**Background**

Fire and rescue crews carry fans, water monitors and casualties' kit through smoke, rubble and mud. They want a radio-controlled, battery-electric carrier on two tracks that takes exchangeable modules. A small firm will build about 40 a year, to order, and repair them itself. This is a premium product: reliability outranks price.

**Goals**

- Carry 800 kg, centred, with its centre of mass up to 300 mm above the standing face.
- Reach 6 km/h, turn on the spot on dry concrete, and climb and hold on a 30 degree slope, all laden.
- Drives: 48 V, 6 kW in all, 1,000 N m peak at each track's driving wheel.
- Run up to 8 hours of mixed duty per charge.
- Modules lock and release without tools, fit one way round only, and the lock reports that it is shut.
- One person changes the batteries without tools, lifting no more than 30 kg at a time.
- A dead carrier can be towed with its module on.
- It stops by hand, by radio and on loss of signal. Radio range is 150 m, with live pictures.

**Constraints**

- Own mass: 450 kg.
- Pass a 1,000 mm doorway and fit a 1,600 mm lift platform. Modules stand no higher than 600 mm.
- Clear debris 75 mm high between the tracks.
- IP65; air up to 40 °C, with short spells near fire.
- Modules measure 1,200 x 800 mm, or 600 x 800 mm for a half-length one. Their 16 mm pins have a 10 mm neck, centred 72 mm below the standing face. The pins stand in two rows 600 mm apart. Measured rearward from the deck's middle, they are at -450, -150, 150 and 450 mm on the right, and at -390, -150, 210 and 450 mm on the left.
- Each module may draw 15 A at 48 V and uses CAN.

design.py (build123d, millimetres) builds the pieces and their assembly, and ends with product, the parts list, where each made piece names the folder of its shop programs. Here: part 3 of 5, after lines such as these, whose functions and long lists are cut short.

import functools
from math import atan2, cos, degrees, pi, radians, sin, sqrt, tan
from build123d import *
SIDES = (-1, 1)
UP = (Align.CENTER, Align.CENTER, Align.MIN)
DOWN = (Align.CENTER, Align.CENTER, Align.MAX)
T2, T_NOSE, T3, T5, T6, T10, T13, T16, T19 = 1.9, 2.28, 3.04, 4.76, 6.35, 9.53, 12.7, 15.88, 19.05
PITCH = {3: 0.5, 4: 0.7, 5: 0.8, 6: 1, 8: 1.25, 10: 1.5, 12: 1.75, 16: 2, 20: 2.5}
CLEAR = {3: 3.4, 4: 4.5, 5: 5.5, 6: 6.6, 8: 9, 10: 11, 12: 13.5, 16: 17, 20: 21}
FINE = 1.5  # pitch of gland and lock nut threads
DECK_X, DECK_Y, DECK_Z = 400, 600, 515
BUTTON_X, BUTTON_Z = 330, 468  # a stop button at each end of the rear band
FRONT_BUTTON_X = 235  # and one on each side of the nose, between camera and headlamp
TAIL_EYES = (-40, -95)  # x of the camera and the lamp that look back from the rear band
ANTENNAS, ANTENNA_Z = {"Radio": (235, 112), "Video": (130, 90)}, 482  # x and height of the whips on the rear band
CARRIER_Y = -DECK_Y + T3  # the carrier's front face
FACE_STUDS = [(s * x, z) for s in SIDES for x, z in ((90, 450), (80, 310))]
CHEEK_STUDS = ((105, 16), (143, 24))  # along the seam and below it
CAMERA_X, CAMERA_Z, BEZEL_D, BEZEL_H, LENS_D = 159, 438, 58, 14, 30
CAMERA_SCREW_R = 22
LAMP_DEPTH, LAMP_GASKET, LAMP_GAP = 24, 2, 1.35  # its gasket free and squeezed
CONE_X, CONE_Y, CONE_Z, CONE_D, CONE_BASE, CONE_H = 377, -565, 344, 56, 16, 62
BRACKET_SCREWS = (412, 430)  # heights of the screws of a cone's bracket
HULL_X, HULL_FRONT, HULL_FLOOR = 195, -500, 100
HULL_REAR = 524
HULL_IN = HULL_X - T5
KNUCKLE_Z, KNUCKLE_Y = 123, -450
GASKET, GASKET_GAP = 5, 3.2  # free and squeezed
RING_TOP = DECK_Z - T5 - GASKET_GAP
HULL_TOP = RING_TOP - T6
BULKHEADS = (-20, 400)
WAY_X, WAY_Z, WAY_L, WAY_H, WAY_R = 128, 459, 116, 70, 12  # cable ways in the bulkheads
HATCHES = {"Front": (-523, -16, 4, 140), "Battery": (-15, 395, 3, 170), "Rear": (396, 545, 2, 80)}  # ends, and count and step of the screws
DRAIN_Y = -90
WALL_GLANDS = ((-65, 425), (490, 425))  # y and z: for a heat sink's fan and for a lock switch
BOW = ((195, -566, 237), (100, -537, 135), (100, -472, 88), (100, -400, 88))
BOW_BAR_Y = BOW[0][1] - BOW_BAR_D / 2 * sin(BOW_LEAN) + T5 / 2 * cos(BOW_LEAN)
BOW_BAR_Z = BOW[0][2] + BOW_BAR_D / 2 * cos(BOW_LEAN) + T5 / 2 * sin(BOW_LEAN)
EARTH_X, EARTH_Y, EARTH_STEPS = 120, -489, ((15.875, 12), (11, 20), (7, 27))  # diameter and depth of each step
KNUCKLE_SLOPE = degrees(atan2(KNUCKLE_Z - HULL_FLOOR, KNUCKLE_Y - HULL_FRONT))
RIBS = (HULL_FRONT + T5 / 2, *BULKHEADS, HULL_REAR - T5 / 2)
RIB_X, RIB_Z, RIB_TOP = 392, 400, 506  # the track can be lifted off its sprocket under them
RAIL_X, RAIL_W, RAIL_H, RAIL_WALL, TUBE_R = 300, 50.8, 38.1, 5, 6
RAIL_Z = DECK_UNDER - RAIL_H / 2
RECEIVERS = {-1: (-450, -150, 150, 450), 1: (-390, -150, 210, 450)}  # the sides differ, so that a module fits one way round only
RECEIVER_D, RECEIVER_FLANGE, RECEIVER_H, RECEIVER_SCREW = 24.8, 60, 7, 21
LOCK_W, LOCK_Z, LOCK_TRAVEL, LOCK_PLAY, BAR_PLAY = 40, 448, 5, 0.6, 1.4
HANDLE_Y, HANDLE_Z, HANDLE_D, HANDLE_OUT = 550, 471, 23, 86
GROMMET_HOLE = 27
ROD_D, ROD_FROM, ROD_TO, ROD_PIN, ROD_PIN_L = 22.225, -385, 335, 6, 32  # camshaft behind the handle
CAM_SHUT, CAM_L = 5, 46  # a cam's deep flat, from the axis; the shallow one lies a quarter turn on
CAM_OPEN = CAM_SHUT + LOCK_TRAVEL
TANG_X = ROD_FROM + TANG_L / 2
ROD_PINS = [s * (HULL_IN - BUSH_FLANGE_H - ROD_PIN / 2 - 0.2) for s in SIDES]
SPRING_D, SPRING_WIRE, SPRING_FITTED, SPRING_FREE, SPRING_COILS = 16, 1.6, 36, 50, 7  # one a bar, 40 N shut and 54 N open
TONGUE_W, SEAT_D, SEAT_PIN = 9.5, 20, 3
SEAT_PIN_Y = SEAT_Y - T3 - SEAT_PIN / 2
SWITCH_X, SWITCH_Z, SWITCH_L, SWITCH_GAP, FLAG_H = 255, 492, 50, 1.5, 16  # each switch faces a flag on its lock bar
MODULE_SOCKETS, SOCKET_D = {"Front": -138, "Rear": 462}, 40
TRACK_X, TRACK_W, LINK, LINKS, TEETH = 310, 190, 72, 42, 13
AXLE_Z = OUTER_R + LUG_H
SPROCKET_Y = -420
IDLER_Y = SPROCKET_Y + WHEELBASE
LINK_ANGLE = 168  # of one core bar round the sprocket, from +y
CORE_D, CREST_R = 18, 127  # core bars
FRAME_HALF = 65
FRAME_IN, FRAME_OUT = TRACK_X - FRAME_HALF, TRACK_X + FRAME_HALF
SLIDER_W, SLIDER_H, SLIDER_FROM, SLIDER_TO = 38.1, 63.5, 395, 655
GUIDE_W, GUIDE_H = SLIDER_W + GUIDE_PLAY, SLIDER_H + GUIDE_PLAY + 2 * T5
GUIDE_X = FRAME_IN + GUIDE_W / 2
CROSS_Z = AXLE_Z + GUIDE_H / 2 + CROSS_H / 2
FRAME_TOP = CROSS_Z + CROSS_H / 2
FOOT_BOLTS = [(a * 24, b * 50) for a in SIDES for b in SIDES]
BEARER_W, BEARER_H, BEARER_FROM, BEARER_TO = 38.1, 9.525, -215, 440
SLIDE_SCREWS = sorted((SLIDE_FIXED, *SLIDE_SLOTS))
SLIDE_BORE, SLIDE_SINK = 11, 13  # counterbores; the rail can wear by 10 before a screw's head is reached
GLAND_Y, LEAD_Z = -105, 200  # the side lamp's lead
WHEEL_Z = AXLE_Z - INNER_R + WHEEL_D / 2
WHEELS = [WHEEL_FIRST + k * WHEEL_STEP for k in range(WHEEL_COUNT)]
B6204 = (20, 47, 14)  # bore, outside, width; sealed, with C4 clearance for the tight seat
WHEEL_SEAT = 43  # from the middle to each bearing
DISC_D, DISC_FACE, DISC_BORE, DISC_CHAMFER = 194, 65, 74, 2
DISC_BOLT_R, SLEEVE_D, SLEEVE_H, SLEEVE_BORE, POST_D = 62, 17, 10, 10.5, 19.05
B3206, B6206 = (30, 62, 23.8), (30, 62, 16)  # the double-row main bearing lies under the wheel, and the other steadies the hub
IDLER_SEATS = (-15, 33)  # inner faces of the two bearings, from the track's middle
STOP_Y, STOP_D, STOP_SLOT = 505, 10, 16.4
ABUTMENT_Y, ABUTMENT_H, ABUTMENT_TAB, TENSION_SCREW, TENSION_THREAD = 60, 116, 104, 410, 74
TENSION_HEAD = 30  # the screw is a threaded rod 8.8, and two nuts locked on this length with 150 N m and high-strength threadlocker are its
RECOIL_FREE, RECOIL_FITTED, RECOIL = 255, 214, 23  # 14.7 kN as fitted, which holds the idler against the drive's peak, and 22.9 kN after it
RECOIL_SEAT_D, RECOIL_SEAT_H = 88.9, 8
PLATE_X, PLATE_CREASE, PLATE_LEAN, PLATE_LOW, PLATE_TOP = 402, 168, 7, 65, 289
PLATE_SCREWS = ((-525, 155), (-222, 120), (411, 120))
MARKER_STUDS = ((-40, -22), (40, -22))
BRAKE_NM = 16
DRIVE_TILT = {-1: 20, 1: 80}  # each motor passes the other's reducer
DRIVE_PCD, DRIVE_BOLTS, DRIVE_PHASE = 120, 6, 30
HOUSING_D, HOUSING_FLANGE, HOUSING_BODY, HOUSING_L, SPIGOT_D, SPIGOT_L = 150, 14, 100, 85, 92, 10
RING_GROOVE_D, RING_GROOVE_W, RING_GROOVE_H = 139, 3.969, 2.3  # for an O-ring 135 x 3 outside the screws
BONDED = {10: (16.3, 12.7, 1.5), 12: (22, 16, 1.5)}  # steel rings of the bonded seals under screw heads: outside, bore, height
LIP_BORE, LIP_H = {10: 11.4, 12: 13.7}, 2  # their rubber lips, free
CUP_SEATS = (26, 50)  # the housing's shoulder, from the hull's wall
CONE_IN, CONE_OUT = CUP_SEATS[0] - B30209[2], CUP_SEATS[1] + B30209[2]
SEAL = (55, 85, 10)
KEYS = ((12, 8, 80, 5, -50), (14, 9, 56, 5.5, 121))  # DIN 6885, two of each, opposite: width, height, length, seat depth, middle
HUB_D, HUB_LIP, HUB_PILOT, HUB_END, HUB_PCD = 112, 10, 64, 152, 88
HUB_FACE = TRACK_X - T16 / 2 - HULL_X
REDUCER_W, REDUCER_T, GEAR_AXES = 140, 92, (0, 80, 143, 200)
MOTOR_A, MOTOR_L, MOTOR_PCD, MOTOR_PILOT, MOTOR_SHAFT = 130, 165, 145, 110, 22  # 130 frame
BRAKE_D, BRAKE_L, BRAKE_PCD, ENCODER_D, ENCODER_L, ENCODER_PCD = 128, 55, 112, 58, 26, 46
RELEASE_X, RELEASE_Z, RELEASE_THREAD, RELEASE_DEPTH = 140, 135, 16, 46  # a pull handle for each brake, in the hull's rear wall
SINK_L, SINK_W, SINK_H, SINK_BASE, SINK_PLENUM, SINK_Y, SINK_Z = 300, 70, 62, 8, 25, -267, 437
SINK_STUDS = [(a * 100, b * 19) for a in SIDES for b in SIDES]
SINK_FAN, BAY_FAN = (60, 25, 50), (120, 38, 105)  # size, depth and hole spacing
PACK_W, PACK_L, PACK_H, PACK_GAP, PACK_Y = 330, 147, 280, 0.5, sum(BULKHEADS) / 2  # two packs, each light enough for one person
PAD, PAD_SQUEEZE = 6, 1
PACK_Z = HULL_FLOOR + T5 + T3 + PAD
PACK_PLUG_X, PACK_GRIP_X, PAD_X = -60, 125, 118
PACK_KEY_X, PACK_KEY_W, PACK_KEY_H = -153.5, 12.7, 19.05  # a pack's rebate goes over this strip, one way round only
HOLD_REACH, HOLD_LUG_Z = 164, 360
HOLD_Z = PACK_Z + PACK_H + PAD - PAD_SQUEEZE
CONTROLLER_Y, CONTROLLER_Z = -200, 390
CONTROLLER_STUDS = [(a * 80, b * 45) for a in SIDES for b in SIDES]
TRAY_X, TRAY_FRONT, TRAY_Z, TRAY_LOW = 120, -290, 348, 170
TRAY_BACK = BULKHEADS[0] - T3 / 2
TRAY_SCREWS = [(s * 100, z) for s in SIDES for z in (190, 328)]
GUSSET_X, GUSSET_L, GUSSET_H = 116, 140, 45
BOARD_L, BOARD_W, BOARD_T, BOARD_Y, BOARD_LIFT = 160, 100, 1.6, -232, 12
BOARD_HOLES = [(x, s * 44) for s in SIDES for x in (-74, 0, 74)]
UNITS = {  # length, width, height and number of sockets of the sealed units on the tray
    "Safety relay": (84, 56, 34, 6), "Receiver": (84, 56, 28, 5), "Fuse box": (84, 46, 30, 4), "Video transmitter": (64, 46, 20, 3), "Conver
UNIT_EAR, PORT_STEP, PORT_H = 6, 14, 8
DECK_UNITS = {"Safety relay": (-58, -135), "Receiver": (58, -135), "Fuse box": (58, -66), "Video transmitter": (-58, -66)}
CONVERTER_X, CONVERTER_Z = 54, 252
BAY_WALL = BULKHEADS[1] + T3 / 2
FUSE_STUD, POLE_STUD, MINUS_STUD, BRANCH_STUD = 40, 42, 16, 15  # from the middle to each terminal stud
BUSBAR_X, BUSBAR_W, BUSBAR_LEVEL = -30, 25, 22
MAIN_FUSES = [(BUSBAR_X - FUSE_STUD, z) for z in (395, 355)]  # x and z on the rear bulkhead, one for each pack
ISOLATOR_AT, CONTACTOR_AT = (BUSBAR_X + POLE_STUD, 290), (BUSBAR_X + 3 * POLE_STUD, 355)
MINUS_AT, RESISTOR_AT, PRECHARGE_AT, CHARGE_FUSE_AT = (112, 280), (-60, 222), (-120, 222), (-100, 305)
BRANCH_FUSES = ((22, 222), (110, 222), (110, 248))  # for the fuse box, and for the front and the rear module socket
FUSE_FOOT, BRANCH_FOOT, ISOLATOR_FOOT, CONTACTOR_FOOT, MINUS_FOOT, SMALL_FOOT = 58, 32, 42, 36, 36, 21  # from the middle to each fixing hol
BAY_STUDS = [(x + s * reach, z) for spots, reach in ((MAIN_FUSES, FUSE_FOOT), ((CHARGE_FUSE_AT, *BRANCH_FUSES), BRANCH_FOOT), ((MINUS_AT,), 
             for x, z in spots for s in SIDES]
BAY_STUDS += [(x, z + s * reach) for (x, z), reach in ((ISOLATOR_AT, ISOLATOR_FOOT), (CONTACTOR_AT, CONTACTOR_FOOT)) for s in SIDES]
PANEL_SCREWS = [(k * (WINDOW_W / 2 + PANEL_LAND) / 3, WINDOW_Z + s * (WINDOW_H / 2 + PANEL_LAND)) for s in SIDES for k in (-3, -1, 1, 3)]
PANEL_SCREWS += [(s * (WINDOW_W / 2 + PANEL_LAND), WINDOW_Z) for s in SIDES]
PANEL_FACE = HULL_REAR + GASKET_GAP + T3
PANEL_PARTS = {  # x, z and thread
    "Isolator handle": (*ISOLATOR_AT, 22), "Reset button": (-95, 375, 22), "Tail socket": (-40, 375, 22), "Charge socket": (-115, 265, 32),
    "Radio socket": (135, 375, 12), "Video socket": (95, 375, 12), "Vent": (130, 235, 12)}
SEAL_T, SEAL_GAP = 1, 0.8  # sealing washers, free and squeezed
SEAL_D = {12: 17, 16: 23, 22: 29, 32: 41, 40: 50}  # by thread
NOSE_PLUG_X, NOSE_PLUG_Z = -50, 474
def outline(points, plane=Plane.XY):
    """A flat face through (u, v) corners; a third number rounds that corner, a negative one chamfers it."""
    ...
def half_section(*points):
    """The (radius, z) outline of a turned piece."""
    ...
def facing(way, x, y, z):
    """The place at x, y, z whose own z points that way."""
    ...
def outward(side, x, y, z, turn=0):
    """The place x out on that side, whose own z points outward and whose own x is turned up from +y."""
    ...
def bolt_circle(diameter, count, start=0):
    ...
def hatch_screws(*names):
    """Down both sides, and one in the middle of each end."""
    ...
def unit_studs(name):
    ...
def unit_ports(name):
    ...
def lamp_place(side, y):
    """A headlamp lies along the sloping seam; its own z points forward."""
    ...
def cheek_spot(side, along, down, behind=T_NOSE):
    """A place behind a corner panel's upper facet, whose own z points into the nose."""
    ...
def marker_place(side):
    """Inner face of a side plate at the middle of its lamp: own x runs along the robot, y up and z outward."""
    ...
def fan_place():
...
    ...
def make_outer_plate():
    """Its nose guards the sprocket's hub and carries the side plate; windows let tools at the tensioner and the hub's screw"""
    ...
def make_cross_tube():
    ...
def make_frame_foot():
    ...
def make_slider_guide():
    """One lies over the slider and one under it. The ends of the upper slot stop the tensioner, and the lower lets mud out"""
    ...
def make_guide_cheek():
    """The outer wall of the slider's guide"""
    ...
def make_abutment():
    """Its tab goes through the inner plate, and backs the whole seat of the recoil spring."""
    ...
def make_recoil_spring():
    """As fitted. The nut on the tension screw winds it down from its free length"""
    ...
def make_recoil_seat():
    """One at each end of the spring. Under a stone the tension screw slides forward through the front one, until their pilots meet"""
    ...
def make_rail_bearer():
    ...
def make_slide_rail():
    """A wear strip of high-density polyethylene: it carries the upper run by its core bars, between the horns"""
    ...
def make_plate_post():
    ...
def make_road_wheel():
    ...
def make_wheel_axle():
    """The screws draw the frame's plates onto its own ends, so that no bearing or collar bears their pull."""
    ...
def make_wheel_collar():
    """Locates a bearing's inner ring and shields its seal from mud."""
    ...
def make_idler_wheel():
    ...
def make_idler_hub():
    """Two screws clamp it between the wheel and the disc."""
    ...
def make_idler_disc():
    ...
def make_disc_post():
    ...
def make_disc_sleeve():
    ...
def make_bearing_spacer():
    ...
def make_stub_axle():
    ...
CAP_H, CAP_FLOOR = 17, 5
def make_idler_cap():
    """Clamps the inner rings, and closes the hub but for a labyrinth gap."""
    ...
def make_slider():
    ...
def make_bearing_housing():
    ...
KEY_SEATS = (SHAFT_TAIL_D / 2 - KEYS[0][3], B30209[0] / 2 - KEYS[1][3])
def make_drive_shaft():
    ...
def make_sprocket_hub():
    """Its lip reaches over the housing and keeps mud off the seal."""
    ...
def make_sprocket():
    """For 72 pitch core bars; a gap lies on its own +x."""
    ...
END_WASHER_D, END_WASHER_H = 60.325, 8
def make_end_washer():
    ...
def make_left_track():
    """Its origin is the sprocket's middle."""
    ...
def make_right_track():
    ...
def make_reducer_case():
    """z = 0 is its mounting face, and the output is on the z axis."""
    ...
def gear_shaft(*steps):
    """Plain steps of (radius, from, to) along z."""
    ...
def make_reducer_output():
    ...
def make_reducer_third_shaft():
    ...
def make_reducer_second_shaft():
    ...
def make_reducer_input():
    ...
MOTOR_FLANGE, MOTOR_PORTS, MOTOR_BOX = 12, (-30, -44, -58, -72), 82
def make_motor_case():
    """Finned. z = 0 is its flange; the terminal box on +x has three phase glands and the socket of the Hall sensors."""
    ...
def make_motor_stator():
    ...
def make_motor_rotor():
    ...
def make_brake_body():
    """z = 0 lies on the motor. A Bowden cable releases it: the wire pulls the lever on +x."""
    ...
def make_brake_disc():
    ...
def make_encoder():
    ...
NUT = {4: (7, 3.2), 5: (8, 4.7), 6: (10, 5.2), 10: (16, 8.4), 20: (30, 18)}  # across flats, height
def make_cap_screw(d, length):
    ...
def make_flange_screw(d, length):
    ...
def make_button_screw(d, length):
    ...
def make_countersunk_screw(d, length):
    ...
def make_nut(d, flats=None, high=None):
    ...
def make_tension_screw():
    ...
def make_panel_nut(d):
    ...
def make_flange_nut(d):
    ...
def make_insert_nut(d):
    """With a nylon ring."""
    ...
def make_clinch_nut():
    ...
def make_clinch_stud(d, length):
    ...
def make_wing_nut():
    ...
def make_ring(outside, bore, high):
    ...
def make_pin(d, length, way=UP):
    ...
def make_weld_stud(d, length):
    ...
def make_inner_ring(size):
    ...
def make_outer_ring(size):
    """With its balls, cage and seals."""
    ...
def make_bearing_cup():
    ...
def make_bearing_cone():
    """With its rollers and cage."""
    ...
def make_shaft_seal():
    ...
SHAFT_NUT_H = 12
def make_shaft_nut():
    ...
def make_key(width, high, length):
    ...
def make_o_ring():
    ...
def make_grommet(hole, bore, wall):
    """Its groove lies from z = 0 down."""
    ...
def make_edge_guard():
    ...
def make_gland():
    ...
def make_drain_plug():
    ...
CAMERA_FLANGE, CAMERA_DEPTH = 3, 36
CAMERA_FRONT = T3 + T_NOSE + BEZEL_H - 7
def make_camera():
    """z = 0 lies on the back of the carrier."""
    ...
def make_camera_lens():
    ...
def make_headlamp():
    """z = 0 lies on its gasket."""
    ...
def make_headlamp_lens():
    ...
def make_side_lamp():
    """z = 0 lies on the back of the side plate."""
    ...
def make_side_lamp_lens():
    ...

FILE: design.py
def make_battery():
    """With two lifting handles, the socket of its plug, and a rebate along one lower edge."""
    with BuildPart() as pack:
        with BuildSketch():
            RectangleRounded(PACK_W, PACK_L, 8)
        extrude(amount=PACK_H)
        chamfer(pack.edges().group_by(Axis.Z)[0], 4)
        with Locations((PACK_KEY_X - PACK_KEY_W / 2, 0)):
            Box(2 * PACK_KEY_W + 6, PACK_L, PACK_KEY_H - PAD + 3, align=UP, mode=Mode.SUBTRACT)
        for s in SIDES:
            grip = ACROSS.offset(s * PACK_GRIP_X)
            extrude(outline([(-65, PACK_H), (-65, PACK_H + 42, 18), (65, PACK_H + 42, 18), (65, PACK_H), (53, PACK_H), (53, PACK_H + 30, 6), (-53, PACK_H + 30, 6), (-53, PACK_H)], grip), 7, both=True)
        with Locations((PACK_PLUG_X, 0, PACK_H)):
            Box(60, 36, 12, align=UP)
            Box(50, 26, 24, mode=Mode.SUBTRACT)
    return pack.part


PLUG_TOP = 46


def make_battery_plug():
    with BuildPart() as plug:
        Box(50.04, 26.04, 24)
        with BuildSketch(Plane.XY.offset(12)):
            RectangleRounded(54, 30, 4)
        extrude(amount=PLUG_TOP - 12)
    return plug.part


def make_thumb_screw():
    with BuildPart() as screw:
        revolve(half_section((0, -12), (3, -12, -0.6), (3, 0), (12, 0, -0.5), (12, 5, -0.5), (0, 5)), Axis.Z)
        with PolarLocations(12.4, 18):
            Cylinder(1.2, 5, align=UP, mode=Mode.SUBTRACT)
    return screw.part


CONTROLLER_POSTS, CONTROLLER_POST_Y, CONTROLLER_SOCKETS, CONTROLLER_H = (-52, -26, 0, 26, 52), 63, (-30, 0, 30), 60


def make_motor_controller():
    """z = 0 lies on the hull's wall. On top: B+, B-, U, V, W. On its face: command, encoder, Hall sensors."""
    with BuildPart() as controller:
        with BuildSketch():
            RectangleRounded(180, 110, 6)
            with Locations(*CONTROLLER_STUDS):
                Circle(8 / 2, mode=Mode.SUBTRACT)
        extrude(amount=8)
        Box(140, 110, CONTROLLER_H - 8, align=UP)
        chamfer(controller.edges().group_by(Axis.Z)[-1], 4)
        with Locations(*[facing((0, 1, 0), x, 55, 30) for x in CONTROLLER_POSTS]):
            Cylinder(8, CONTROLLER_POST_Y - 55, align=UP)
        with Locations(*[(x, -10, 0) for x in CONTROLLER_SOCKETS]):
            Cylinder(7, CONTROLLER_H, align=UP)
    return controller.part


def make_fan(size, depth, spacing):
    """Blows along +z."""
    with BuildPart() as fan:
        with BuildSketch():
            RectangleRounded(size, size, 4)
            Circle(size / 2 - 2, mode=Mode.SUBTRACT)
            with GridLocations(spacing, spacing, 2, 2):
                Circle(CLEAR[4] / 2, mode=Mode.SUBTRACT)
        extrude(amount=depth)
        Cylinder(size / 5, depth, align=UP)
        with Locations(*[Pos(0, 0, depth) * Rot(0, 0, turn) for turn in (0, 90)]):
            Box(size - 2, 4, 3, align=DOWN)
        with Locations(*[Rot(0, 0, turn) * Pos(0.3 * size, 0, depth / 2 - 2) * Rot(40, 0, 0) for turn in range(0, 360, 72)]):
            Box(0.28 * size, 0.6 * depth, 1.5)
    return fan.part

def make_heat_sink():
    """A hollow-fin extrusion with a plenum for its fan at -x; z = 0 lies on the hull's wall, on heat paste."""
    mouth = -SINK_L / 2 - SINK_PLENUM
    with BuildPart() as sink:
        with Locations((-SINK_PLENUM / 2, 0)):
            Box(SINK_L + SINK_PLENUM, SINK_W, SINK_H, align=UP)
        with Locations((0, 0, SINK_BASE)):
            with GridLocations(1, 7.5, 1, 9):
                Box(SINK_L, 5.5, SINK_H - SINK_BASE - 2, align=UP, mode=Mode.SUBTRACT)
        with Locations((mouth + SINK_PLENUM / 2 + 1, 0, SINK_H / 2)):
            Box(SINK_PLENUM - 2, SINK_W - 3, SINK_H - 3, mode=Mode.SUBTRACT)
        with Locations(facing((-1, 0, 0), mouth, 0, SINK_H / 2)):
            Hole(SINK_FAN[0] / 2 - 2, 3)
        with Locations(*[(x, y, SINK_H) for x, y in SINK_STUDS]):
            CounterBoreHole(8 / 2, 19 / 2, SINK_H - SINK_BASE)
    return sink.part


def make_unit(name):
    """A sealed box with two ears and a row of keyed sockets."""
    length, width, high, _ = UNITS[name]
    with BuildPart() as unit:
        with BuildSketch():
            RectangleRounded(length + 4 * UNIT_EAR - 2, width - 16, 4)
            with Locations(*unit_studs(name)):
                Circle(CLEAR[4] / 2, mode=Mode.SUBTRACT)
        extrude(amount=3)
        with BuildSketch():
            RectangleRounded(length, width, 4)
        extrude(amount=high)
        with Locations(*[(0, s * y, high) for s in SIDES for y in range(11, width // 2 - 3, 6)]):
            Box(length - 12, 3, 6, mode=Mode.SUBTRACT)
        with Locations(*[(x, y, high) for x, y in unit_ports(name)]):
            Cylinder(5.5, PORT_H, align=UP)
    return unit.part


def make_tilt_sensor():
    """Soldered to the vehicle board."""
    with BuildPart() as sensor:
        Box(16, 16, 4, align=UP)
    return sensor.part


def footed(reach, width, turn=0):
    """The foot of a part that two M5 studs hold."""
    with BuildSketch() as foot:
        with Locations(Rot(0, 0, turn)):
            RectangleRounded(2 * reach + 14, width, 4)
        with PolarLocations(reach, 2, turn):
            Circle(CLEAR[5] / 2, mode=Mode.SUBTRACT)
    return foot.sketch


LUG_LEVEL, STUD_TOP, BRANCH_LEVEL = 38, 45, 24  # heights at which the cables meet M10 and M5 studs
SMALL_POSTS, SMALL_TOP, COIL_PORT = 8, 22, 36


def terminals(reach, width):
    """A block with two M10 studs, on which a busbar or lugs lie."""
    with BuildPart() as block:
        Box(2 * reach + 22, width, BUSBAR_LEVEL, align=UP)
        with GridLocations(2 * reach, 1, 2, 1):
            Cylinder(10 / 2, STUD_TOP, align=UP)
    return block.part


def make_main_fuse():
    with BuildPart() as fuse:
        extrude(footed(FUSE_FOOT, 30), 4)
        add(terminals(FUSE_STUD, 30))
        Box(44, 22, 31, align=UP)
    return fuse.part


def make_branch_fuse():
    with BuildPart() as fuse:
        extrude(footed(BRANCH_FOOT, 22), 4)
        Box(2 * BRANCH_STUD + 16, 22, 16, align=UP)
        Box(16, 12, 22, align=UP)
        with GridLocations(2 * BRANCH_STUD, 1, 2, 1):
            Cylinder(2.5, BRANCH_LEVEL + 5, align=UP)
    return fuse.part


ISOLATOR_SHAFT, ISOLATOR_SHAFT_L, ISOLATOR_HUB, ISOLATOR_SEAT, ISOLATOR_H = 8, 112, 16, 25, 50
ISOLATOR_CAM, ISOLATOR_CAM_H = 30, 12  # the contact cam, which keeps the shaft in its case


def make_isolator():
    with BuildPart() as switch:
        extrude(footed(ISOLATOR_FOOT, 30, 90), 4)
        add(terminals(POLE_STUD, BUSBAR_W))
        Box(54, 62, ISOLATOR_H, align=UP)
        with Locations((0, 0, ISOLATOR_H)):
            Hole(ISOLATOR_HUB / 2 + 0.05, ISOLATOR_H - ISOLATOR_SEAT)
        with Locations((0, 0, ISOLATOR_SEAT)):
            Cylinder(ISOLATOR_CAM / 2 + 0.2, ISOLATOR_CAM_H + 0.1, align=UP, mode=Mode.SUBTRACT)
    return switch.part


def make_isolator_shaft():
    """Its square end slips into the knob on the rear panel. The switch's own detents and stops hold it at on and off."""
    with BuildPart() as shaft:
        with Locations((0, 0, ISOLATOR_SEAT)):
            Cylinder(ISOLATOR_CAM / 2, ISOLATOR_CAM_H, align=UP)
            Cylinder(ISOLATOR_HUB / 2, ISOLATOR_H - ISOLATOR_SEAT, align=UP)
            Box(ISOLATOR_SHAFT, ISOLATOR_SHAFT, ISOLATOR_SHAFT_L - ISOLATOR_SEAT, align=UP)
        chamfer(shaft.edges().group_by(Axis.Z)[-1], 2)
    return shaft.part


def make_contactor():
    with BuildPart() as contactor:
        extrude(footed(CONTACTOR_FOOT, 30, 90), 4)
        add(terminals(POLE_STUD, BUSBAR_W))
        Cylinder(28, 52, align=UP)
        with Locations(Rot(0, 0, 225) * facing((1, 0, 0), 0, 0, 44)):
            Cylinder(5, COIL_PORT, align=UP)
    return contactor.part


def make_minus_post():
    with BuildPart() as post:
        extrude(footed(MINUS_FOOT, 26), 4)
        add(terminals(MINUS_STUD, 26))
    return post.part


def make_precharge_resistor():
    with BuildPart() as resistor:
        extrude(footed(SMALL_FOOT, 18), 4)
        Box(28, 18, 18, align=UP)
        with GridLocations(2 * SMALL_POSTS, 1, 2, 1):
            Cylinder(2, SMALL_TOP, align=UP)
    return resistor.part


def make_precharge_relay():
    """The coil's socket is on its side."""
    with BuildPart() as relay:
        extrude(footed(SMALL_FOOT, 18), 4)
        Box(28, 26, 18, align=UP)
        with GridLocations(2 * SMALL_POSTS, 1, 2, 1):
            Cylinder(2, SMALL_TOP, align=UP)
        with Locations(facing((0, -1, 0), 0, 0, 11)):
            Cylinder(4, 18, align=UP)
    return relay.part


PANEL_DEPTH = {"Isolator handle": 30, "Reset button": 36, "Tail socket": 24, "Charge socket": 36, "Radio socket": 18, "Video socket": 18, "Vent": 12}
BUTTON_DEPTH, ANTENNA_DEPTH, COAX_OUT = 25, 18, 14


def panel_part(thread, depth, *head):
    """Goes through a panel from outside, with a lock nut behind; z = 0 lies on the panel."""
    with BuildPart() as part:
        revolve(half_section((0, -depth), (thread / 2 - 1, -depth), (thread / 2 - 1, -min(depth - 1, 14)), (thread / 2, -min(depth - 1, 14)), (thread / 2, 0), *head, (0, head[-1][1])), Axis.Z)
    return part.part


def make_seal_lip(d):
    _, outside, high = BONDED[d]
    with BuildPart() as lip:
        with Locations((0, 0, high / 2)):
            Cylinder(outside / 2, LIP_H)
        Hole(LIP_BORE[d] / 2)
    return lip.part


def make_sealing_washer(thread):
    """z = 0 lies on the flange that presses it."""
    with BuildPart() as washer:
        with Locations((0, 0, -SEAL_GAP / 2)):
            Cylinder(SEAL_D[thread] / 2, SEAL_T)
        Hole(thread / 2)
    return washer.part


def make_isolator_handle():
    with BuildPart() as bezel:
        add(panel_part(22, PANEL_DEPTH["Isolator handle"], (30, 0), (30, 6, -2), (18, 6), (17, 14)))
        Hole(ISOLATOR_HUB / 2 + 0.05)
    return bezel.part


def make_isolator_knob():
    """With a square socket behind, so that the panel comes off without the isolator being unwired."""
    depth = PANEL_DEPTH["Isolator handle"]
    with BuildPart() as knob:
        with Locations((0, 0, 14)):
            Box(ISOLATOR_HUB + 2, 48, 18, align=UP)
            Cylinder(ISOLATOR_HUB / 2, depth + 14, align=DOWN)
        with Locations((0, 0, -depth - 2)):
            Cylinder(ISOLATOR_HUB / 2, 2, align=UP)
            Cylinder(ISOLATOR_HUB / 2 + 1.5, 1.9, align=UP)
            Box(ISOLATOR_SHAFT + 0.2, ISOLATOR_SHAFT + 0.2, 18, align=UP, mode=Mode.SUBTRACT)
    return knob.part


def make_release_handle():
    """Pulled and given a quarter turn, it holds a brake off for towing, and opens the stop loop."""
    with BuildPart() as handle:
        add(panel_part(RELEASE_THREAD, RELEASE_DEPTH, (12, 0), (12, 5, -1), (4, 5), (4, 34)))
        with Locations(facing((1, 0, 0), 0, 0, 34)):
            add(make_pin(14, 56).moved(Pos(0, 0, -28)))
    return handle.part


def make_stop_button():
    return panel_part(22, BUTTON_DEPTH, (15, 0), (15, 10), (9, 10), (9, 18), (20, 18), (20, 32, 8))


def make_reset_button():
    return panel_part(22, PANEL_DEPTH["Reset button"], (14.5, 0), (14.5, 9, -1), (11, 9), (11, 12, 1))


def make_tail_camera():
    return panel_part(22, BUTTON_DEPTH, (15, 0), (15, 6, -1), (10, 6), (10, 9, 1))


def make_tail_lamp():
    return panel_part(22, BUTTON_DEPTH, (15, 0), (15, 8, 2))


def make_charge_socket():
    return panel_part(32, PANEL_DEPTH["Charge socket"], (21, 0), (21, 4), (18, 4), (18, 18, 2))


def make_antenna(height):
    """A flexible whip that stands upright on an elbow."""
    with BuildPart() as antenna:
        add(panel_part(12, ANTENNA_DEPTH, (10, 0), (10, 6), (8, 6), (8, 26, 2)))
        with Locations(facing((0, -1, 0), 0, 0, 16)):
            add(revolve(half_section((0, 0), (6.5, 0), (6.5, 25), (4, height, 3), (0, height)), Axis.Z, mode=Mode.PRIVATE))
    return antenna.part


def make_coax_socket():
    return panel_part(12, PANEL_DEPTH["Radio socket"], (9, 0), (9, 3), (5.5, 3), (5.5, COAX_OUT))


def make_vent():
    return panel_part(12, PANEL_DEPTH["Vent"], (8.5, 0), (8.5, 7, 2))


SOCKET_DEPTH = 42


def make_module_socket():
    """Its cap lies under the receivers' faces."""
    return panel_part(SOCKET_D, SOCKET_DEPTH, (26, 0), (26, 2, -1), (19, 2), (19, 4, -0.5))


def make_nose_socket():
    with BuildPart() as socket:
        add(panel_part(22, 24, (15, 0), (15, 4), (11, 4), (11, 14)))
        with Locations((0, 0, 14)):
            Cylinder(9, 12, align=DOWN, mode=Mode.SUBTRACT)
        with Locations((9, 0, 2)):
            Box(2, 2, 12, align=UP)
    return socket.part


def coupled_plug(length):
    """A keyed plug whose ring screws onto the socket."""
    with BuildPart() as plug:
        add(gear_shaft((9, 2, 14), (14, 14, length)))
        add(make_ring(28, 22, 9).moved(Pos(0, 0, 5)))
        with Locations((9, 0, 2)):
            Box(2, 2, 12, align=UP, mode=Mode.SUBTRACT)
    return plug.part


def make_nose_plug():
    return coupled_plug(52)


ELBOW_Z, ELBOW_L = 28, 24


def make_tail_plug():
    """An elbow, whose leads leave upward."""
    with BuildPart() as plug:
        add(coupled_plug(ELBOW_Z + 12))
        with Locations(facing((0, -1, 0), 0, 0, ELBOW_Z)):
            Cylinder(8, ELBOW_L, align=UP)
    return plug.part


def make_lock_switch():
    """Senses a lock bar's flag while that bar is within 2 of home; its two nuts set the gap."""
    return gear_shaft((6, -SWITCH_L + 8, 0), (4.5, -SWITCH_L, 0))


def lead(d, colour, *corners, bend=3.3):
    """A cable on the frame through these corners, with bends of that many diameters."""
    corners, through = [Vector(c) for c in corners], []
    ways = [(b - a).normalized() for a, b in zip(corners, corners[1:])]
    spots = [(corners[0], ways[0])]
    for corner, before, after in zip(corners[1:], ways, ways[1:]):
        back = bend * d * tan(radians(before.get_angle(after)) / 2)
        spots += [(corner - before * back, before), (corner + after * back, after)]
    for spot, way in spots + [(corners[-1], ways[-1])]:
        if not through or (spot - Vector(through[-1][1])).length > 2:
            through.append(["frame", [round(v, 1) for v in spot], [round(v, 3) for v in way]])
    return {"d": d, "finish": f"{colour} rubber", "through": through}


if __name__ == "__main__":
    FLIP, FORWARD, BACK = Rot(180, 0, 0), (0, -1, 0), (0, 1, 0)
    made = functools.cache(lambda make, *sizes: make(*sizes))

    def at(make, places, *sizes):
        """Copies of one piece."""
        return [place * made(make, *sizes) for place in places]

    def on(places, *spots):
        """Each of these spots on each of these places."""
        return [place * (spot if isinstance(spot, Location) else Pos(*spot)) for place in places for spot in spots]

    def pair(x, y, z):
        return [Pos(s * x, y, z) for s in SIDES]

    def circle(diameter, count, start, z, turn=Location()):
        return [Pos(x, y, z) * turn for x, y in bolt_circle(diameter, count, start)]

    HERE = [Location()]
    housings = [outward(s, HULL_X, SPROCKET_Y, AXLE_Z, DRIVE_TILT[-1]) for s in SIDES]
    shafts = [outward(s, HULL_X, SPROCKET_Y, AXLE_Z, LINK_ANGLE) for s in SIDES]
    reducers = [outward(s, HULL_IN, SPROCKET_Y, AXLE_Z, DRIVE_TILT[s]) for s in SIDES]
    motors = on(reducers, (GEAR_AXES[3], 0, -REDUCER_T))
    brakes = on(motors, (0, 0, -MOTOR_L))
    encoders = on(brakes, (0, 0, -BRAKE_L))
    taper_seats = on(housings, (0, 0, CUP_SEATS[1]), Pos(0, 0, CUP_SEATS[0]) * FLIP)
    idlers = [outward(s, TRACK_X, IDLER_Y, AXLE_Z) for s in SIDES]
    disc_bolts = on(idlers, *circle(2 * DISC_BOLT_R, 2, 0, 0))
    wheels = [outward(s, TRACK_X, y, WHEEL_Z) for s in SIDES for y in WHEELS]
    wheel_ends = on(wheels, Location(), FLIP)
    tensioners = [facing(BACK, s * GUIDE_X, ABUTMENT_Y + T13 / 2, AXLE_Z) for s in SIDES]
    tension_heads = on(tensioners, Pos(0, 0, -T13 - 3) * FLIP)
    receivers = [Pos(s * RAIL_X, y, DECK_Z) for s in SIDES for y in RECEIVERS[s]]
    cameras = [facing(FORWARD, s * CAMERA_X, CARRIER_Y + T3, CAMERA_Z) for s in SIDES]
    headlamps = [lamp_place(s, -DECK_Y - LAMP_GAP).location for s in SIDES]
    markers = [marker_place(s).location for s in SIDES]
    studs = [facing(BACK, x, CARRIER_Y, z) for x, z in FACE_STUDS] + [cheek_spot(s, *spot) for s in SIDES for spot in CHEEK_STUDS]
    marker_studs = on(markers, *[Pos(*spot) * FLIP for spot in MARKER_STUDS])
    hold_posts = [Pos(0, PACK_Y + s * HOLD_REACH, 0) * Rot(0, 0, 90 - 90 * s) for s in SIDES]
    controllers = [Plane((s * HULL_IN, CONTROLLER_Y, CONTROLLER_Z), (0, -s, 0), (-s, 0, 0)).location for s in SIDES]
    units = {name: Pos(x, y, TRAY_Z) for name, (x, y) in DECK_UNITS.items()}
    converters = [facing(FORWARD, s * CONVERTER_X, TRAY_BACK - T3, CONVERTER_Z) for s in SIDES]
    unit_ears = [place * Pos(x, y) for name, place in [*units.items(), *[("Converter", c) for c in converters]] for x, y in unit_studs(name)]
    board = Pos(0, BOARD_Y, TRAY_Z - T3 + BOARD_LIFT)
    isolator, contactor, minus_post, resistor, precharge, charge_fuse = (
        facing(BACK, x, BAY_WALL, z) for x, z in (ISOLATOR_AT, CONTACTOR_AT, MINUS_AT, RESISTOR_AT, PRECHARGE_AT, CHARGE_FUSE_AT))
    main_fuses, branch_fuses, bay_studs = ([facing(BACK, x, BAY_WALL, z) for x, z in spots] for spots in (MAIN_FUSES, BRANCH_FUSES, BAY_STUDS))
    busbar_studs = on(main_fuses, (FUSE_STUD, 0)) + on([isolator], (-POLE_STUD, 0), (POLE_STUD, 0)) + on([contactor], (-POLE_STUD, 0))
    lug_studs = on(main_fuses, (-FUSE_STUD, 0)) + on([contactor], (POLE_STUD, 0)) + on([minus_post], (-MINUS_STUD, 0), (MINUS_STUD, 0))
    panel = {name: facing(BACK, x, PANEL_FACE + SEAL_GAP, z) for name, (x, z, _) in PANEL_PARTS.items()}
    BEHIND, BEHIND_PLATE, BEHIND_NOSE = (Pos(0, 0, -wall - SEAL_GAP) * FLIP for wall in (T3, T5, 2 * T3))
    module_sockets = [Pos(0, y, DECK_Z + SEAL_GAP) for y in MODULE_SOCKETS.values()]
    nose_socket = facing(FORWARD, NOSE_PLUG_X, HULL_FRONT - SEAL_GAP, NOSE_PLUG_Z)
    stop_buttons = [facing(BACK, s * BUTTON_X, DECK_Y + SEAL_GAP, BUTTON_Z) for s in SIDES]
    front_buttons = [facing(FORWARD, s * FRONT_BUTTON_X, -DECK_Y - SEAL_GAP, BUTTON_Z) for s in SIDES]
    tail_eyes = [facing(BACK, x, DECK_Y + SEAL_GAP, BUTTON_Z) for x in TAIL_EYES]
    antennas = [facing(BACK, x, DECK_Y + SEAL_GAP, ANTENNA_Z) for x, _ in ANTENNAS.values()]
    releases = [facing(BACK, s * RELEASE_X, HULL_REAR + SEAL_GAP, RELEASE_Z) for s in SIDES]
    large_parts, small_parts = ([panel[name] for name, part in PANEL_PARTS.items() if part[2] == size] for size in (22, 12))
    packs = [Pos(0, PACK_Y + s * (PACK_L + PACK_GAP) / 2, PACK_Z) for s in SIDES]
    battery_plugs = on(packs, (PACK_PLUG_X, 0, PACK_H))
    lock_springs = [facing(FORWARD, s * RAIL_X, HULL_FRONT, LOCK_Z + T5 / 2) for s in SIDES]
    lock_switches = [facing(BACK, s * SWITCH_X, HANDLE_Y + CAM_SHUT - SWITCH_GAP, SWITCH_Z) for s in SIDES]
    sinks = [outward(s, HULL_X, SINK_Y, SINK_Z) for s in SIDES]
    sink_fans = on(sinks, facing((1, 0, 0), -SINK_L / 2 - SINK_PLENUM - SINK_FAN[1], 0, SINK_H / 2))
    RECOIL_END = RECOIL_FITTED + 2 * RECOIL_SEAT_H
    housing_screws = on(housings, *circle(DRIVE_PCD, DRIVE_BOLTS, DRIVE_PHASE, HOUSING_FLANGE))
    frame_screws = [outward(s, HULL_IN, y + a, CROSS_Z + b) * FLIP for s in SIDES for y in BULKHEADS for a, b in FOOT_BOLTS]

    assembly = Compound(children=[
        *at(make_belly, HERE),  # Belly
        *at(make_hull_side, pair(HULL_X - T5 / 2, 0, 0)),  # Hull side
        *at(make_front_bulkhead, [Pos(0, BULKHEADS[0])]),  # Front bulkhead
        *at(make_rear_bulkhead, [Pos(0, BULKHEADS[1])]),  # Rear bulkhead
        *at(make_top_flange, [Pos(0, 0, HULL_TOP)]),  # Top flange
        *at(make_screw_boss, [Pos(x, y, RING_TOP) for x, y in hatch_screws(*HATCHES)] + [facing(BACK, x, HULL_REAR, z) for x, z in PANEL_SCREWS]),  # Screw boss
        *at(make_bow_plate, HERE),  # Bow plate
        *at(make_bow_bar, [outward(1, 0, BOW_BAR_Y, BOW_BAR_Z)]),  # Bow bar
        *at(make_bow_top, [Pos(0, HULL_FRONT, BOW_BAR_Z)]),  # Bow top
        *at(make_bow_cheek, [bow_cheek_place(s) for s in SIDES]),  # Bow cheek
        *at(make_keel_web, pair(BOW[1][0] - T3 / 2, 0, 0)),  # Keel web
        *at(make_chin, HERE),  # Chin
        *at(make_earthing_stud, on(pair(EARTH_X, EARTH_Y, KNUCKLE_Z - (EARTH_Y - HULL_FRONT) * tan(radians(KNUCKLE_SLOPE))), FLIP)),  # Earthing stud
        *at(make_front_outrigger, [Pos(0, RIBS[0]) * Rot(0, 0, 90 - 90 * s) for s in SIDES]),  # Front outrigger
        *at(make_outrigger, [Pos(0, y) * Rot(0, 0, 90 - 90 * s) for s in SIDES for y in RIBS[1:]]),  # Outrigger
        *at(make_frame_spigot, [outward(s, HULL_X, y, CROSS_Z) for s in SIDES for y in BULKHEADS]),  # Frame spigot
        *at(make_deck_rail, pair(RAIL_X, 0, RAIL_Z)),  # Deck rail
        *at(make_mudguard, pair((HULL_X + RIB_X + 2) / 2, (HULL_FRONT + HULL_REAR) / 2, RIB_Z)),  # Mudguard
        *at(make_cone_bracket, pair(CONE_X, CONE_Y, CONE_Z)),  # Cone bracket
        *at(make_cap_screw, [facing(FORWARD, s * CONE_X, HULL_FRONT - T5, z) for s in SIDES for z in BRACKET_SCREWS], 6, 12),  # Bracket screw
        *at(make_battery_tray, [Pos(0, PACK_Y, HULL_FLOOR + T5)]),  # Battery tray
        *at(make_battery_key, [Pos(PACK_KEY_X, PACK_Y, HULL_FLOOR + T5 + T3)]),  # Battery key
        *at(make_hold_down_lug, on(hold_posts, (0, 0, HOLD_LUG_Z))),  # Hold-down lug
        *at(make_lug_web, [Pos(0, y - s * T3 / 2, HOLD_LUG_Z) * Rot(0, 0, 90 - 90 * s) for s, y in zip(SIDES, BULKHEADS)]),  # Lug web
        *at(make_cable_trough, [Pos(0, PACK_Y) * Rot(0, 0, 90 - 90 * s) for s in SIDES]),  # Cable trough
        *at(make_drain_plug, [Pos(0, DRAIN_Y, HULL_FLOOR) * FLIP]),  # Drain plug
        *at(make_gland, [outward(s, x, GLAND_Y, LEAD_Z) * FLIP for x in (HULL_IN, FRAME_IN - T6) for s in SIDES] + [outward(s, HULL_X, *spot) for s in SIDES for spot in WALL_GLANDS]),  # Gland
        *at(make_edge_guard, [Pos(s * WAY_X, y, WAY_Z) for y in BULKHEADS for s in SIDES]),  # Edge guard
        *at(make_cone, pair(CONE_X, CONE_Y, CONE_Z)),  # Cone
        *at(make_button_screw, on(pair(CONE_X, CONE_Y, CONE_Z), Pos(0, 0, -T5) * FLIP), 8, 16),  # Cone screw
        *at(make_fan_bracket, HERE),  # Fan bracket
        *at(make_fan, [fan_place()], *BAY_FAN),  # Bay fan
        *at(make_cap_screw, on([fan_place()], *circle(BAY_FAN[2] * sqrt(2), 4, 45, BAY_FAN[1])), 4, 45),  # Fan screw
        *at(make_heat_sink, sinks),  # Heat sink
        *at(make_fan, sink_fans, *SINK_FAN),  # Heat sink fan
        *at(make_weld_stud, on(sinks, *SINK_STUDS), 6, 16),  # Sink stud
        *at(make_flange_nut, on(sinks, *[(x, y, SINK_BASE) for x, y in SINK_STUDS]), 6),  # Sink nut

        *at(make_reducer_case, reducers),  # Reducer case
        *at(make_reducer_output, on(shafts, (0, 0, -T5))),  # Reducer output
        *at(make_reducer_third_shaft, on(reducers, (GEAR_AXES[1], 0, 0))),  # Reducer third shaft
        *at(make_reducer_second_shaft, on(reducers, (GEAR_AXES[2], 0, 0))),  # Reducer second shaft
        *at(make_reducer_input, on(reducers, (GEAR_AXES[3], 0, 0))),  # Reducer input
        *at(make_motor_case, motors),  # Motor case
        *at(make_motor_stator, motors),  # Motor stator
        *at(make_motor_rotor, motors),  # Motor rotor
        *at(make_cap_screw, on(motors, *circle(MOTOR_PCD, 4, 45, -MOTOR_FLANGE, FLIP)), 8, 25),  # Motor screw
        *at(make_brake_body, brakes),  # Brake body
        *at(make_brake_disc, brakes),  # Brake disc
        *at(make_cap_screw, on(brakes, *circle(BRAKE_PCD, 3, 60, 8 - BRAKE_L, FLIP)), 6, 60),  # Brake screw
        *at(make_encoder, encoders),  # Encoder
        *at(make_cap_screw, on(encoders, *circle(ENCODER_PCD, 2, 90, -4, FLIP)), 3, 10),  # Encoder screw
        *at(make_bearing_housing, housings),  # Bearing housing
        *at(make_o_ring, on(housings, (0, 0, RING_GROOVE_H / 2))),  # Housing O-ring
        *at(make_ring, housing_screws, *BONDED[10]),  # Housing screw seal
        *at(make_seal_lip, housing_screws, 10),  # Housing seal lip
        *at(make_cap_screw, on(housing_screws, (0, 0, BONDED[10][2])), 10, 35),  # Housing screw
        *at(make_bearing_cup, taper_seats),  # Bearing cup
        *at(make_bearing_cone, taper_seats),  # Bearing cone
        *at(make_shaft_seal, on(housings, (0, 0, HOUSING_L - 1 - SEAL[2]))),  # Shaft seal
        *at(make_drive_shaft, shafts),  # Drive shaft
        *at(make_shaft_nut, on(shafts, (0, 0, CONE_IN - SHAFT_NUT_H))),  # Shaft nut
        *at(make_key, on(on(shafts, Location(), Rot(0, 0, 180)), (KEY_SEATS[0], 0, KEYS[0][4])), *KEYS[0][:3]),  # Reducer key
        *at(make_key, on(on(shafts, Location(), Rot(0, 0, 180)), (KEY_SEATS[1], 0, KEYS[1][4])), *KEYS[1][:3]),  # Hub key
        *at(make_sprocket_hub, shafts),  # Sprocket hub
        *at(make_end_washer, on(shafts, (0, 0, HUB_END))),  # End washer
        *at(make_cap_screw, on(shafts, (0, 0, HUB_END + END_WASHER_H)), 16, 35),  # Hub screw
        *at(make_sprocket, on(shafts, (0, 0, HUB_FACE))),  # Sprocket
        *at(make_cap_screw, on(shafts, *circle(HUB_PCD, 6, 30, HUB_FACE + T16)), 12, 30),  # Sprocket screw

        *at(make_inner_plate, pair(FRAME_IN - T6 / 2, 0, 0)),  # Inner plate
        *at(make_outer_plate, pair(FRAME_OUT + T6 / 2, 0, 0)),  # Outer plate
        *at(make_cross_tube, [Pos(s * (HULL_X + T13), y, CROSS_Z) * Rot(0, 0, 90 - 90 * s) for s in SIDES for y in BULKHEADS]),  # Cross tube
        *at(make_frame_foot, [outward(s, HULL_X, y, CROSS_Z) for s in SIDES for y in BULKHEADS]),  # Frame foot
        *at(make_ring, frame_screws, *BONDED[12]),  # Frame screw seal
        *at(make_seal_lip, frame_screws, 12),  # Frame seal lip
        *at(make_flange_screw, on(frame_screws, (0, 0, BONDED[12][2])), 12, 20),  # Frame screw
        *at(make_slider_guide, on(pair(GUIDE_X, 0, AXLE_Z), *[(0, 0, s * (GUIDE_H - T5) / 2) for s in SIDES])),  # Slider guide
        *at(make_guide_cheek, pair(FRAME_IN + GUIDE_W + T6 / 2, 0, 0)),  # Guide cheek
        *at(make_abutment, [Pos(s * TRACK_X, ABUTMENT_Y, AXLE_Z) * Rot(0, 0, 90 - 90 * s) for s in SIDES]),  # Abutment
        *at(make_rail_bearer, pair(TRACK_X, 0, FRAME_TOP)),  # Rail bearer
        *at(make_slide_rail, pair(TRACK_X, 0, FRAME_TOP + BEARER_H)),  # Slide rail
        *at(make_button_screw, on(pair(TRACK_X, 0, AXLE_Z + CREST_R - SLIDE_SINK), *[(0, y) for y in SLIDE_SCREWS]), 5, 25),  # Rail screw

        *at(make_plate_post, [outward(s, FRAME_OUT + T6, y, z) for s in SIDES for y, z in PLATE_SCREWS]),  # Plate post
        *at(make_road_wheel, wheels),  # Road wheel
        *at(make_wheel_axle, wheels),  # Wheel axle
        *at(make_inner_ring, on(wheel_ends, (0, 0, WHEEL_SEAT)), B6204),  # Wheel bearing inner ring
        *at(make_outer_ring, on(wheel_ends, (0, 0, WHEEL_SEAT)), B6204),  # Wheel bearing outer ring
        *at(make_wheel_collar, on(wheel_ends, (0, 0, WHEEL_SEAT + B6204[2]))),  # Wheel collar
        *at(make_flange_screw, on(wheel_ends, (0, 0, FRAME_HALF + T6)), 12, 20),  # Axle screw
        *at(make_slider, pair(GUIDE_X, 0, AXLE_Z)),  # Slider
        *at(make_cap_screw, pair(GUIDE_X, STOP_Y, AXLE_Z + SLIDER_H / 2), STOP_D, 16),  # Stop screw
        *at(make_tension_screw, on(tension_heads, (0, 0, TENSION_HEAD))),  # Tension screw
        *at(make_nut, tension_heads, 20),  # Head nut
        *at(make_nut, on(tension_heads, (0, 0, NUT[20][1])), 20, 30, 10),  # Head lock nut
        *at(make_recoil_spring, on(tensioners, (0, 0, RECOIL_SEAT_H))),  # Recoil spring
        *at(make_recoil_seat, on(tensioners, Location(), Pos(0, 0, RECOIL_END) * FLIP)),  # Recoil seat
        *at(make_ring, on(tensioners, (0, 0, -T13 - 3)), 37, 21, 3),  # Tension washer
        *at(make_nut, on(tensioners, (0, 0, RECOIL_END)), 20),  # Tension nut
        *at(make_nut, on(tensioners, (0, 0, RECOIL_END + NUT[20][1])), 20, 30, 10),  # Tension lock nut
        *at(make_stub_axle, idlers),  # Stub axle
        *at(make_inner_ring, on(idlers, (0, 0, IDLER_SEATS[0])), B3206),  # Idler main bearing inner ring
        *at(make_outer_ring, on(idlers, (0, 0, IDLER_SEATS[0])), B3206),  # Idler main bearing outer ring
        *at(make_inner_ring, on(idlers, (0, 0, IDLER_SEATS[1])), B6206),  # Idler bearing inner ring
        *at(make_outer_ring, on(idlers, (0, 0, IDLER_SEATS[1])), B6206),  # Idler bearing outer ring
        *at(make_bearing_spacer, on(idlers, (0, 0, IDLER_SEATS[0] + B3206[2]))),  # Bearing spacer
        *at(make_idler_hub, idlers),  # Idler hub
        *at(make_idler_wheel, idlers),  # Idler wheel
        *at(make_idler_cap, on(idlers, (0, 0, IDLER_SEATS[1] + B6206[2]))),  # Idler cap
        *at(make_cap_screw, on(idlers, (0, 0, IDLER_SEATS[1] + B6206[2] + CAP_FLOOR)), 16, 30),  # Idler screw
        *at(make_idler_disc, on(idlers, (0, 0, DISC_FACE))),  # Idler disc
        *at(make_disc_post, on(disc_bolts, (0, 0, T16 / 2))),  # Disc post
        *at(make_disc_sleeve, on(disc_bolts, (0, 0, DISC_FACE))),  # Disc sleeve
        *at(make_button_screw, on(disc_bolts, (0, 0, DISC_FACE + SLEEVE_H)), 10, 80),  # Disc screw
        *at(make_right_track, [Pos(-TRACK_X, SPROCKET_Y, AXLE_Z)]),  # Right track
        *at(make_left_track, [Pos(TRACK_X, SPROCKET_Y, AXLE_Z)]),  # Left track
        *at(make_right_side_plate, HERE),  # Right side plate
        *at(make_left_side_plate, HERE),  # Left side plate
        *at(make_button_screw, [outward(s, PLATE_X, y, z) for s in SIDES for y, z in PLATE_SCREWS], 8, 16),  # Plate screw
        *at(make_side_lamp, markers),  # Side lamp
        *at(make_side_lamp_lens, markers),  # Side lamp lens

        *at(make_lock_bar, pair(RAIL_X, 0, LOCK_Z)),  # Lock bar
        *at(make_lock_rod, [Pos(0, HANDLE_Y, HANDLE_Z)]),  # Lock rod
        *at(make_lock_bush, [outward(s, HULL_IN, HANDLE_Y, HANDLE_Z) for s in SIDES]),  # Lock bush
        *at(make_pin, [Pos(x, HANDLE_Y, HANDLE_Z - ROD_PIN_L / 2) for x in ROD_PINS], ROD_PIN, ROD_PIN_L),  # Lock pin
        *at(make_lock_spring, lock_springs),  # Lock spring
        *at(make_spring_seat, on(lock_springs, (0, 0, SPRING_FITTED))),  # Spring seat
        *at(make_pin, pair(RAIL_X, SEAT_PIN_Y, LOCK_Z + T5 / 2 - 8), SEAT_PIN, 16),  # Seat pin
        *at(make_lock_handle, [outward(-1, -ROD_FROM, HANDLE_Y, HANDLE_Z)]),  # Lock handle
        *at(make_cap_screw, [facing(BACK, TANG_X, HANDLE_Y + CAM_OPEN, HANDLE_Z)], 5, 16),  # Handle screw
        *at(make_grommet, [outward(-1, DECK_X, HANDLE_Y, HANDLE_Z)], GROMMET_HOLE, HANDLE_D + 0.2, T3),  # Handle grommet
        *at(make_lock_switch, lock_switches),  # Lock switch
        *at(make_nut, [facing(BACK, s * SWITCH_X, y, SWITCH_Z) for y in (HULL_REAR, HULL_REAR - T5 - 4) for s in SIDES], 12, 17, 4),  # Switch nut
        *at(make_receiver, receivers),  # Pin receiver
        *at(make_countersunk_screw, on(receivers, *[(0, s * RECEIVER_SCREW, RECEIVER_H) for s in SIDES]), 5, 16),  # Receiver screw

        *at(make_deck_gasket, [Pos(0, 0, RING_TOP - (GASKET - GASKET_GAP) / 2)]),  # Deck gasket
        *at(make_upper_body, HERE),  # Upper body
        *at(make_nose_carrier, HERE),  # Nose carrier
        *at(make_centre_panel, HERE),  # Centre panel
        *at(make_right_corner_panel, HERE),  # Right corner panel
        *at(make_left_corner_panel, HERE),  # Left corner panel
        *at(make_weld_stud, studs + marker_studs, 5, 12),  # Weld stud
        *at(make_flange_nut, on(studs, (0, 0, T3)) + on(marker_studs, (0, 0, 3)), 5),  # Stud nut
        *at(make_camera, cameras),  # Camera
        *at(make_camera_lens, on(cameras, (0, 0, CAMERA_FRONT))),  # Camera lens
        *at(make_camera_bezel, on(cameras, (0, 0, T3 + T_NOSE))),  # Camera bezel
        *at(make_cap_screw, on(cameras, *circle(2 * CAMERA_SCREW_R, 3, 90, -CAMERA_FLANGE, FLIP)), 4, 14),  # Camera screw
        *at(make_headlamp, headlamps),  # Headlamp
        *at(make_headlamp_lens, headlamps),  # Headlamp lens
        *at(make_lamp_gasket, on(headlamps, (0, 0, -LAMP_GAP / 2))),  # Lamp gasket
        *at(make_lamp_bracket, on(headlamps, (0, 0, -LAMP_DEPTH - T2))),  # Lamp bracket
        *at(make_cap_screw, on(headlamps, Pos(0, 0, -LAMP_DEPTH - T2) * FLIP), 5, 10),  # Lamp screw
        *at(make_module_socket, module_sockets),  # Module socket
        *at(make_panel_nut, on(module_sockets, BEHIND_PLATE), SOCKET_D),  # Socket nut
        *at(make_front_hatch, [Pos(0, 0, DECK_Z)]),  # Front hatch
        *at(make_battery_hatch, [Pos(0, 0, DECK_Z)]),  # Battery hatch
        *at(make_rear_hatch, [Pos(0, 0, DECK_Z)]),  # Rear hatch
        *at(make_button_screw, [Pos(x, y, DECK_Z) for x, y in hatch_screws("Front", "Rear")], 6, 12),  # Hatch screw
        *at(make_thumb_screw, [Pos(x, y, DECK_Z) for x, y in hatch_screws("Battery")]),  # Thumb screw

        *at(make_battery_pad, [*pair(PAD_X, PACK_Y, PACK_Z - PAD), Pos(0, PACK_Y, HOLD_Z - PAD)]),  # Battery pad
        *at(make_battery, packs),  # Battery
        *at(make_battery_plug, battery_plugs),  # Battery plug
        *at(make_pin, on(hold_posts, (0, 0, HOLD_LUG_Z + 65)), 10, 65, DOWN),  # Hold-down post
        *at(make_nut, on(hold_posts, (0, 0, HOLD_LUG_Z + T10)), 10),  # Post nut
        *at(make_hold_down_bar, [Pos(0, PACK_Y, HOLD_Z)]),  # Hold-down bar
        *at(make_wing_nut, on(hold_posts, (0, 0, HOLD_Z + T6))),  # Wing nut
        *at(make_motor_controller, controllers),  # Motor controller
        *at(make_weld_stud, on(controllers, *CONTROLLER_STUDS), 6, 16),  # Controller stud
        *at(make_flange_nut, on(controllers, *[(x, y, 8) for x, y in CONTROLLER_STUDS]), 6),  # Controller nut
        *at(make_electronics_tray, HERE),  # Electronics tray
        *at(make_button_screw, [facing(BACK, x, BULKHEADS[0] + T3 / 2, z) for x, z in TRAY_SCREWS], 6, 12),  # Tray screw
        *at(make_clinch_nut, [facing(FORWARD, x, TRAY_BACK - T3, z) for x, z in TRAY_SCREWS]),  # Tray nut
        *at(make_tray_gusset, pair(GUSSET_X, 0, 0)),  # Tray gusset
        *at(make_ring, on([board], *[(x, y, -BOARD_LIFT) for x, y in BOARD_HOLES]), 4.2, 3, BOARD_LIFT),  # Standoff
        *at(make_vehicle_board, [board]),  # Vehicle board
        *at(make_tilt_sensor, on([board], (0, 0, BOARD_T))),  # Tilt sensor
        *at(make_cap_screw, on([board], *[(x, y, BOARD_T) for x, y in BOARD_HOLES]), 3, 8),  # Board screw
        *at(make_unit, [units["Safety relay"]], "Safety relay"),  # Safety relay
        *at(make_unit, [units["Receiver"]], "Receiver"),  # Radio receiver
        *at(make_unit, [units["Fuse box"]], "Fuse box"),  # Fuse box
        *at(make_unit, [units["Video transmitter"]], "Video transmitter"),  # Video transmitter
        *at(make_unit, converters[:1], "Converter"),  # Radio converter
        *at(make_unit, converters[1:], "Converter"),  # Main converter
        *at(make_clinch_stud, on(unit_ears, (0, 0, -T3)), 4, 12),  # Unit stud
        *at(make_insert_nut, on(unit_ears, (0, 0, 3)), 4),  # Unit nut
        *at(make_main_fuse, main_fuses),  # Main fuse
        *at(make_branch_fuse, [charge_fuse]),  # Charge fuse
        *at(make_branch_fuse, branch_fuses),  # Branch fuse
        *at(make_isolator, [isolator]),  # Isolator
        *at(make_isolator_shaft, [isolator]),  # Isolator shaft
        *at(make_contactor, [contactor]),  # Contactor
        *at(make_minus_post, [minus_post]),  # Minus post
        *at(make_precharge_resistor, [resistor]),  # Precharge resistor
        *at(make_precharge_relay, [precharge]),  # Precharge relay
        *at(make_fuse_busbar, [Pos(BUSBAR_X, BAY_WALL + BUSBAR_LEVEL)]),  # Fuse busbar
        *at(make_contactor_busbar, [Pos(BUSBAR_X + 2 * POLE_STUD, BAY_WALL + BUSBAR_LEVEL)]),  # Contactor busbar
        *at(make_nut, on(busbar_studs, (0, 0, BUSBAR_LEVEL + T5)), 10),  # Busbar nut
        *at(make_nut, on(lug_studs, (0, 0, BUSBAR_LEVEL)), 10),  # Terminal nut
        *at(make_clinch_stud, on(bay_studs, (0, 0, -T3)), 5, 16),  # Switchgear stud
        *at(make_insert_nut, on(bay_studs, (0, 0, 4)), 5),  # Switchgear nut
        *at(make_panel_gasket, [Pos(0, HULL_REAR - (GASKET - GASKET_GAP) / 2)]),  # Panel gasket
        *at(make_rear_panel, [Pos(0, PANEL_FACE)]),  # Rear panel
        *at(make_button_screw, [facing(BACK, x, PANEL_FACE, z) for x, z in PANEL_SCREWS], 6, 12),  # Panel screw
        *at(make_isolator_handle, [panel["Isolator handle"]]),  # Isolator handle
        *at(make_isolator_knob, [panel["Isolator handle"]]),  # Isolator knob
        *at(make_stop_button, stop_buttons + front_buttons),  # Stop button
        *at(make_tail_camera, tail_eyes[:1]),  # Tail camera
        *at(make_tail_lamp, tail_eyes[1:]),  # Tail lamp
        *at(make_button_guard, [facing(FORWARD, s * FRONT_BUTTON_X, -DECK_Y, BUTTON_Z) for s in SIDES]),  # Button guard
        *at(make_reset_button, [panel["Reset button"]]),  # Reset button
        *at(make_charge_socket, [panel["Charge socket"]]),  # Charge socket
        *at(make_coax_socket, [panel["Radio socket"]]),  # Radio socket
        *at(make_coax_socket, [panel["Video socket"]]),  # Video socket
        *at(make_antenna, antennas[:1], ANTENNAS["Radio"][1]),  # Radio antenna
        *at(make_antenna, antennas[1:], ANTENNAS["Video"][1]),  # Video antenna
        *at(make_vent, [panel["Vent"]]),  # Vent
        *at(make_nose_socket, [nose_socket]),  # Nose socket
        *at(make_nose_plug, [nose_socket]),  # Nose plug
        *at(make_nose_socket, [panel["Tail socket"]]),  # Tail socket
        *at(make_tail_plug, [panel["Tail socket"]]),  # Tail plug
        *at(make_release_handle, releases),  # Release handle
        *at(make_panel_nut, on(releases, BEHIND_PLATE), RELEASE_THREAD),  # Release nut
        *at(make_panel_nut, [panel["Charge socket"] * BEHIND], 32),  # Charge socket nut
        *at(make_panel_nut, on(large_parts + stop_buttons, BEHIND) + [nose_socket * BEHIND_PLATE] + on(front_buttons, BEHIND_NOSE) + on(tail_eyes, BEHIND), 22),  # Button nut
        *at(make_panel_nut, on(small_parts + antennas, BEHIND), 12),  # Antenna nut
        *at(make_sealing_washer, releases, RELEASE_THREAD),  # Release seal
        *at(make_sealing_washer, [panel["Charge socket"]], 32),  # Charge socket seal
        *at(make_sealing_washer, [*large_parts, *stop_buttons, nose_socket, *front_buttons, *tail_eyes], 22),  # Button seal
        *at(make_sealing_washer, small_parts + antennas, 12),  # Antenna seal
        *at(make_sealing_washer, module_sockets, SOCKET_D),  # Socket seal
    ])

    # ------------------------------------------------------------ what it is made of

    BLACK, GREY, RED = "#17181b paint", "#3c4046 paint", "#c8201e paint"
    S235, S355, C45, ALLOY, STAINLESS = "mild steel S235", "structural steel S355", "steel C45", "alloy steel 42CrMo4", "stainless steel 304"
    SHEET, BILLET = "aluminium 5052-H32", "aluminium 6061-T6"

    def shop(material, finish, *names):
        return {name: {"folder": name.lower().replace(" ", "_").replace("-", "_"), "material": material, "finish": finish} for name in names}

    def buy(name, material, finish, grams, *threads):
        return {"bought": name, "material": material, "finish": finish, "grams": grams, **({"threads": list(threads)} if threads else {})}

    def thread(male, d, start, end, pitch=None, x=0, y=0):
        return {"male": male, "d": d, "pitch": pitch or PITCH[d], "from": [x, y, start], "to": [x, y, end]}

    def tapped(d, start, end, spots):
        return [thread(False, d, start, end, None, x, y) for x, y in spots]

    def panel_unit(name, key, finish, grams, *threads):
        return buy(name, "PA6", finish, grams, thread(True, PANEL_PARTS[key][2], 0, -min(PANEL_DEPTH[key] - 1, 14), FINE), *threads)

    def studded(name, grams, reach):
        return buy(name, "PA6", "black plastic", grams, *[thread(True, 10, BUSBAR_LEVEL, STUD_TOP, None, s * reach) for s in SIDES])

    def panel_nut(d, grams):
        return buy(f"lock nut M{d} x 1.5", "brass C360", "nickel", grams, thread(False, d, 0, 6, FINE))

    def standard(finish, **parts):
        return {name.replace("_", " "): {"bought": size, "finish": finish} for name, size in parts.items()}

    REDUCER = "three-stage parallel-shaft reducer 40:1, 1100 N m, hollow shaft 40 with two keyways"
    MOTOR = "brushless motor 48 V 3 kW at 3000 rpm, 5200 rpm at most, 28 N m peak, finned 130 frame, with Hall sensors and thermistor"
    BRAKE = f"spring-applied holding brake 24 V 30 W {BRAKE_NM} N m with release for a Bowden cable"
    COOLER = "hollow-fin heat sink 0.12 K/W with sealed fan 24 V 5 W"
    ISOLATOR, ISOLATOR_HANDLE = "battery isolator switch 400 A with shaft and detents", "sealed door-coupling handle for an isolator"
    CAMERA, HEADLAMP, MARKER = "sealed camera 12 V 2 W", "LED headlamp 24 V 10 W", "LED side lamp 24 V 2 W"
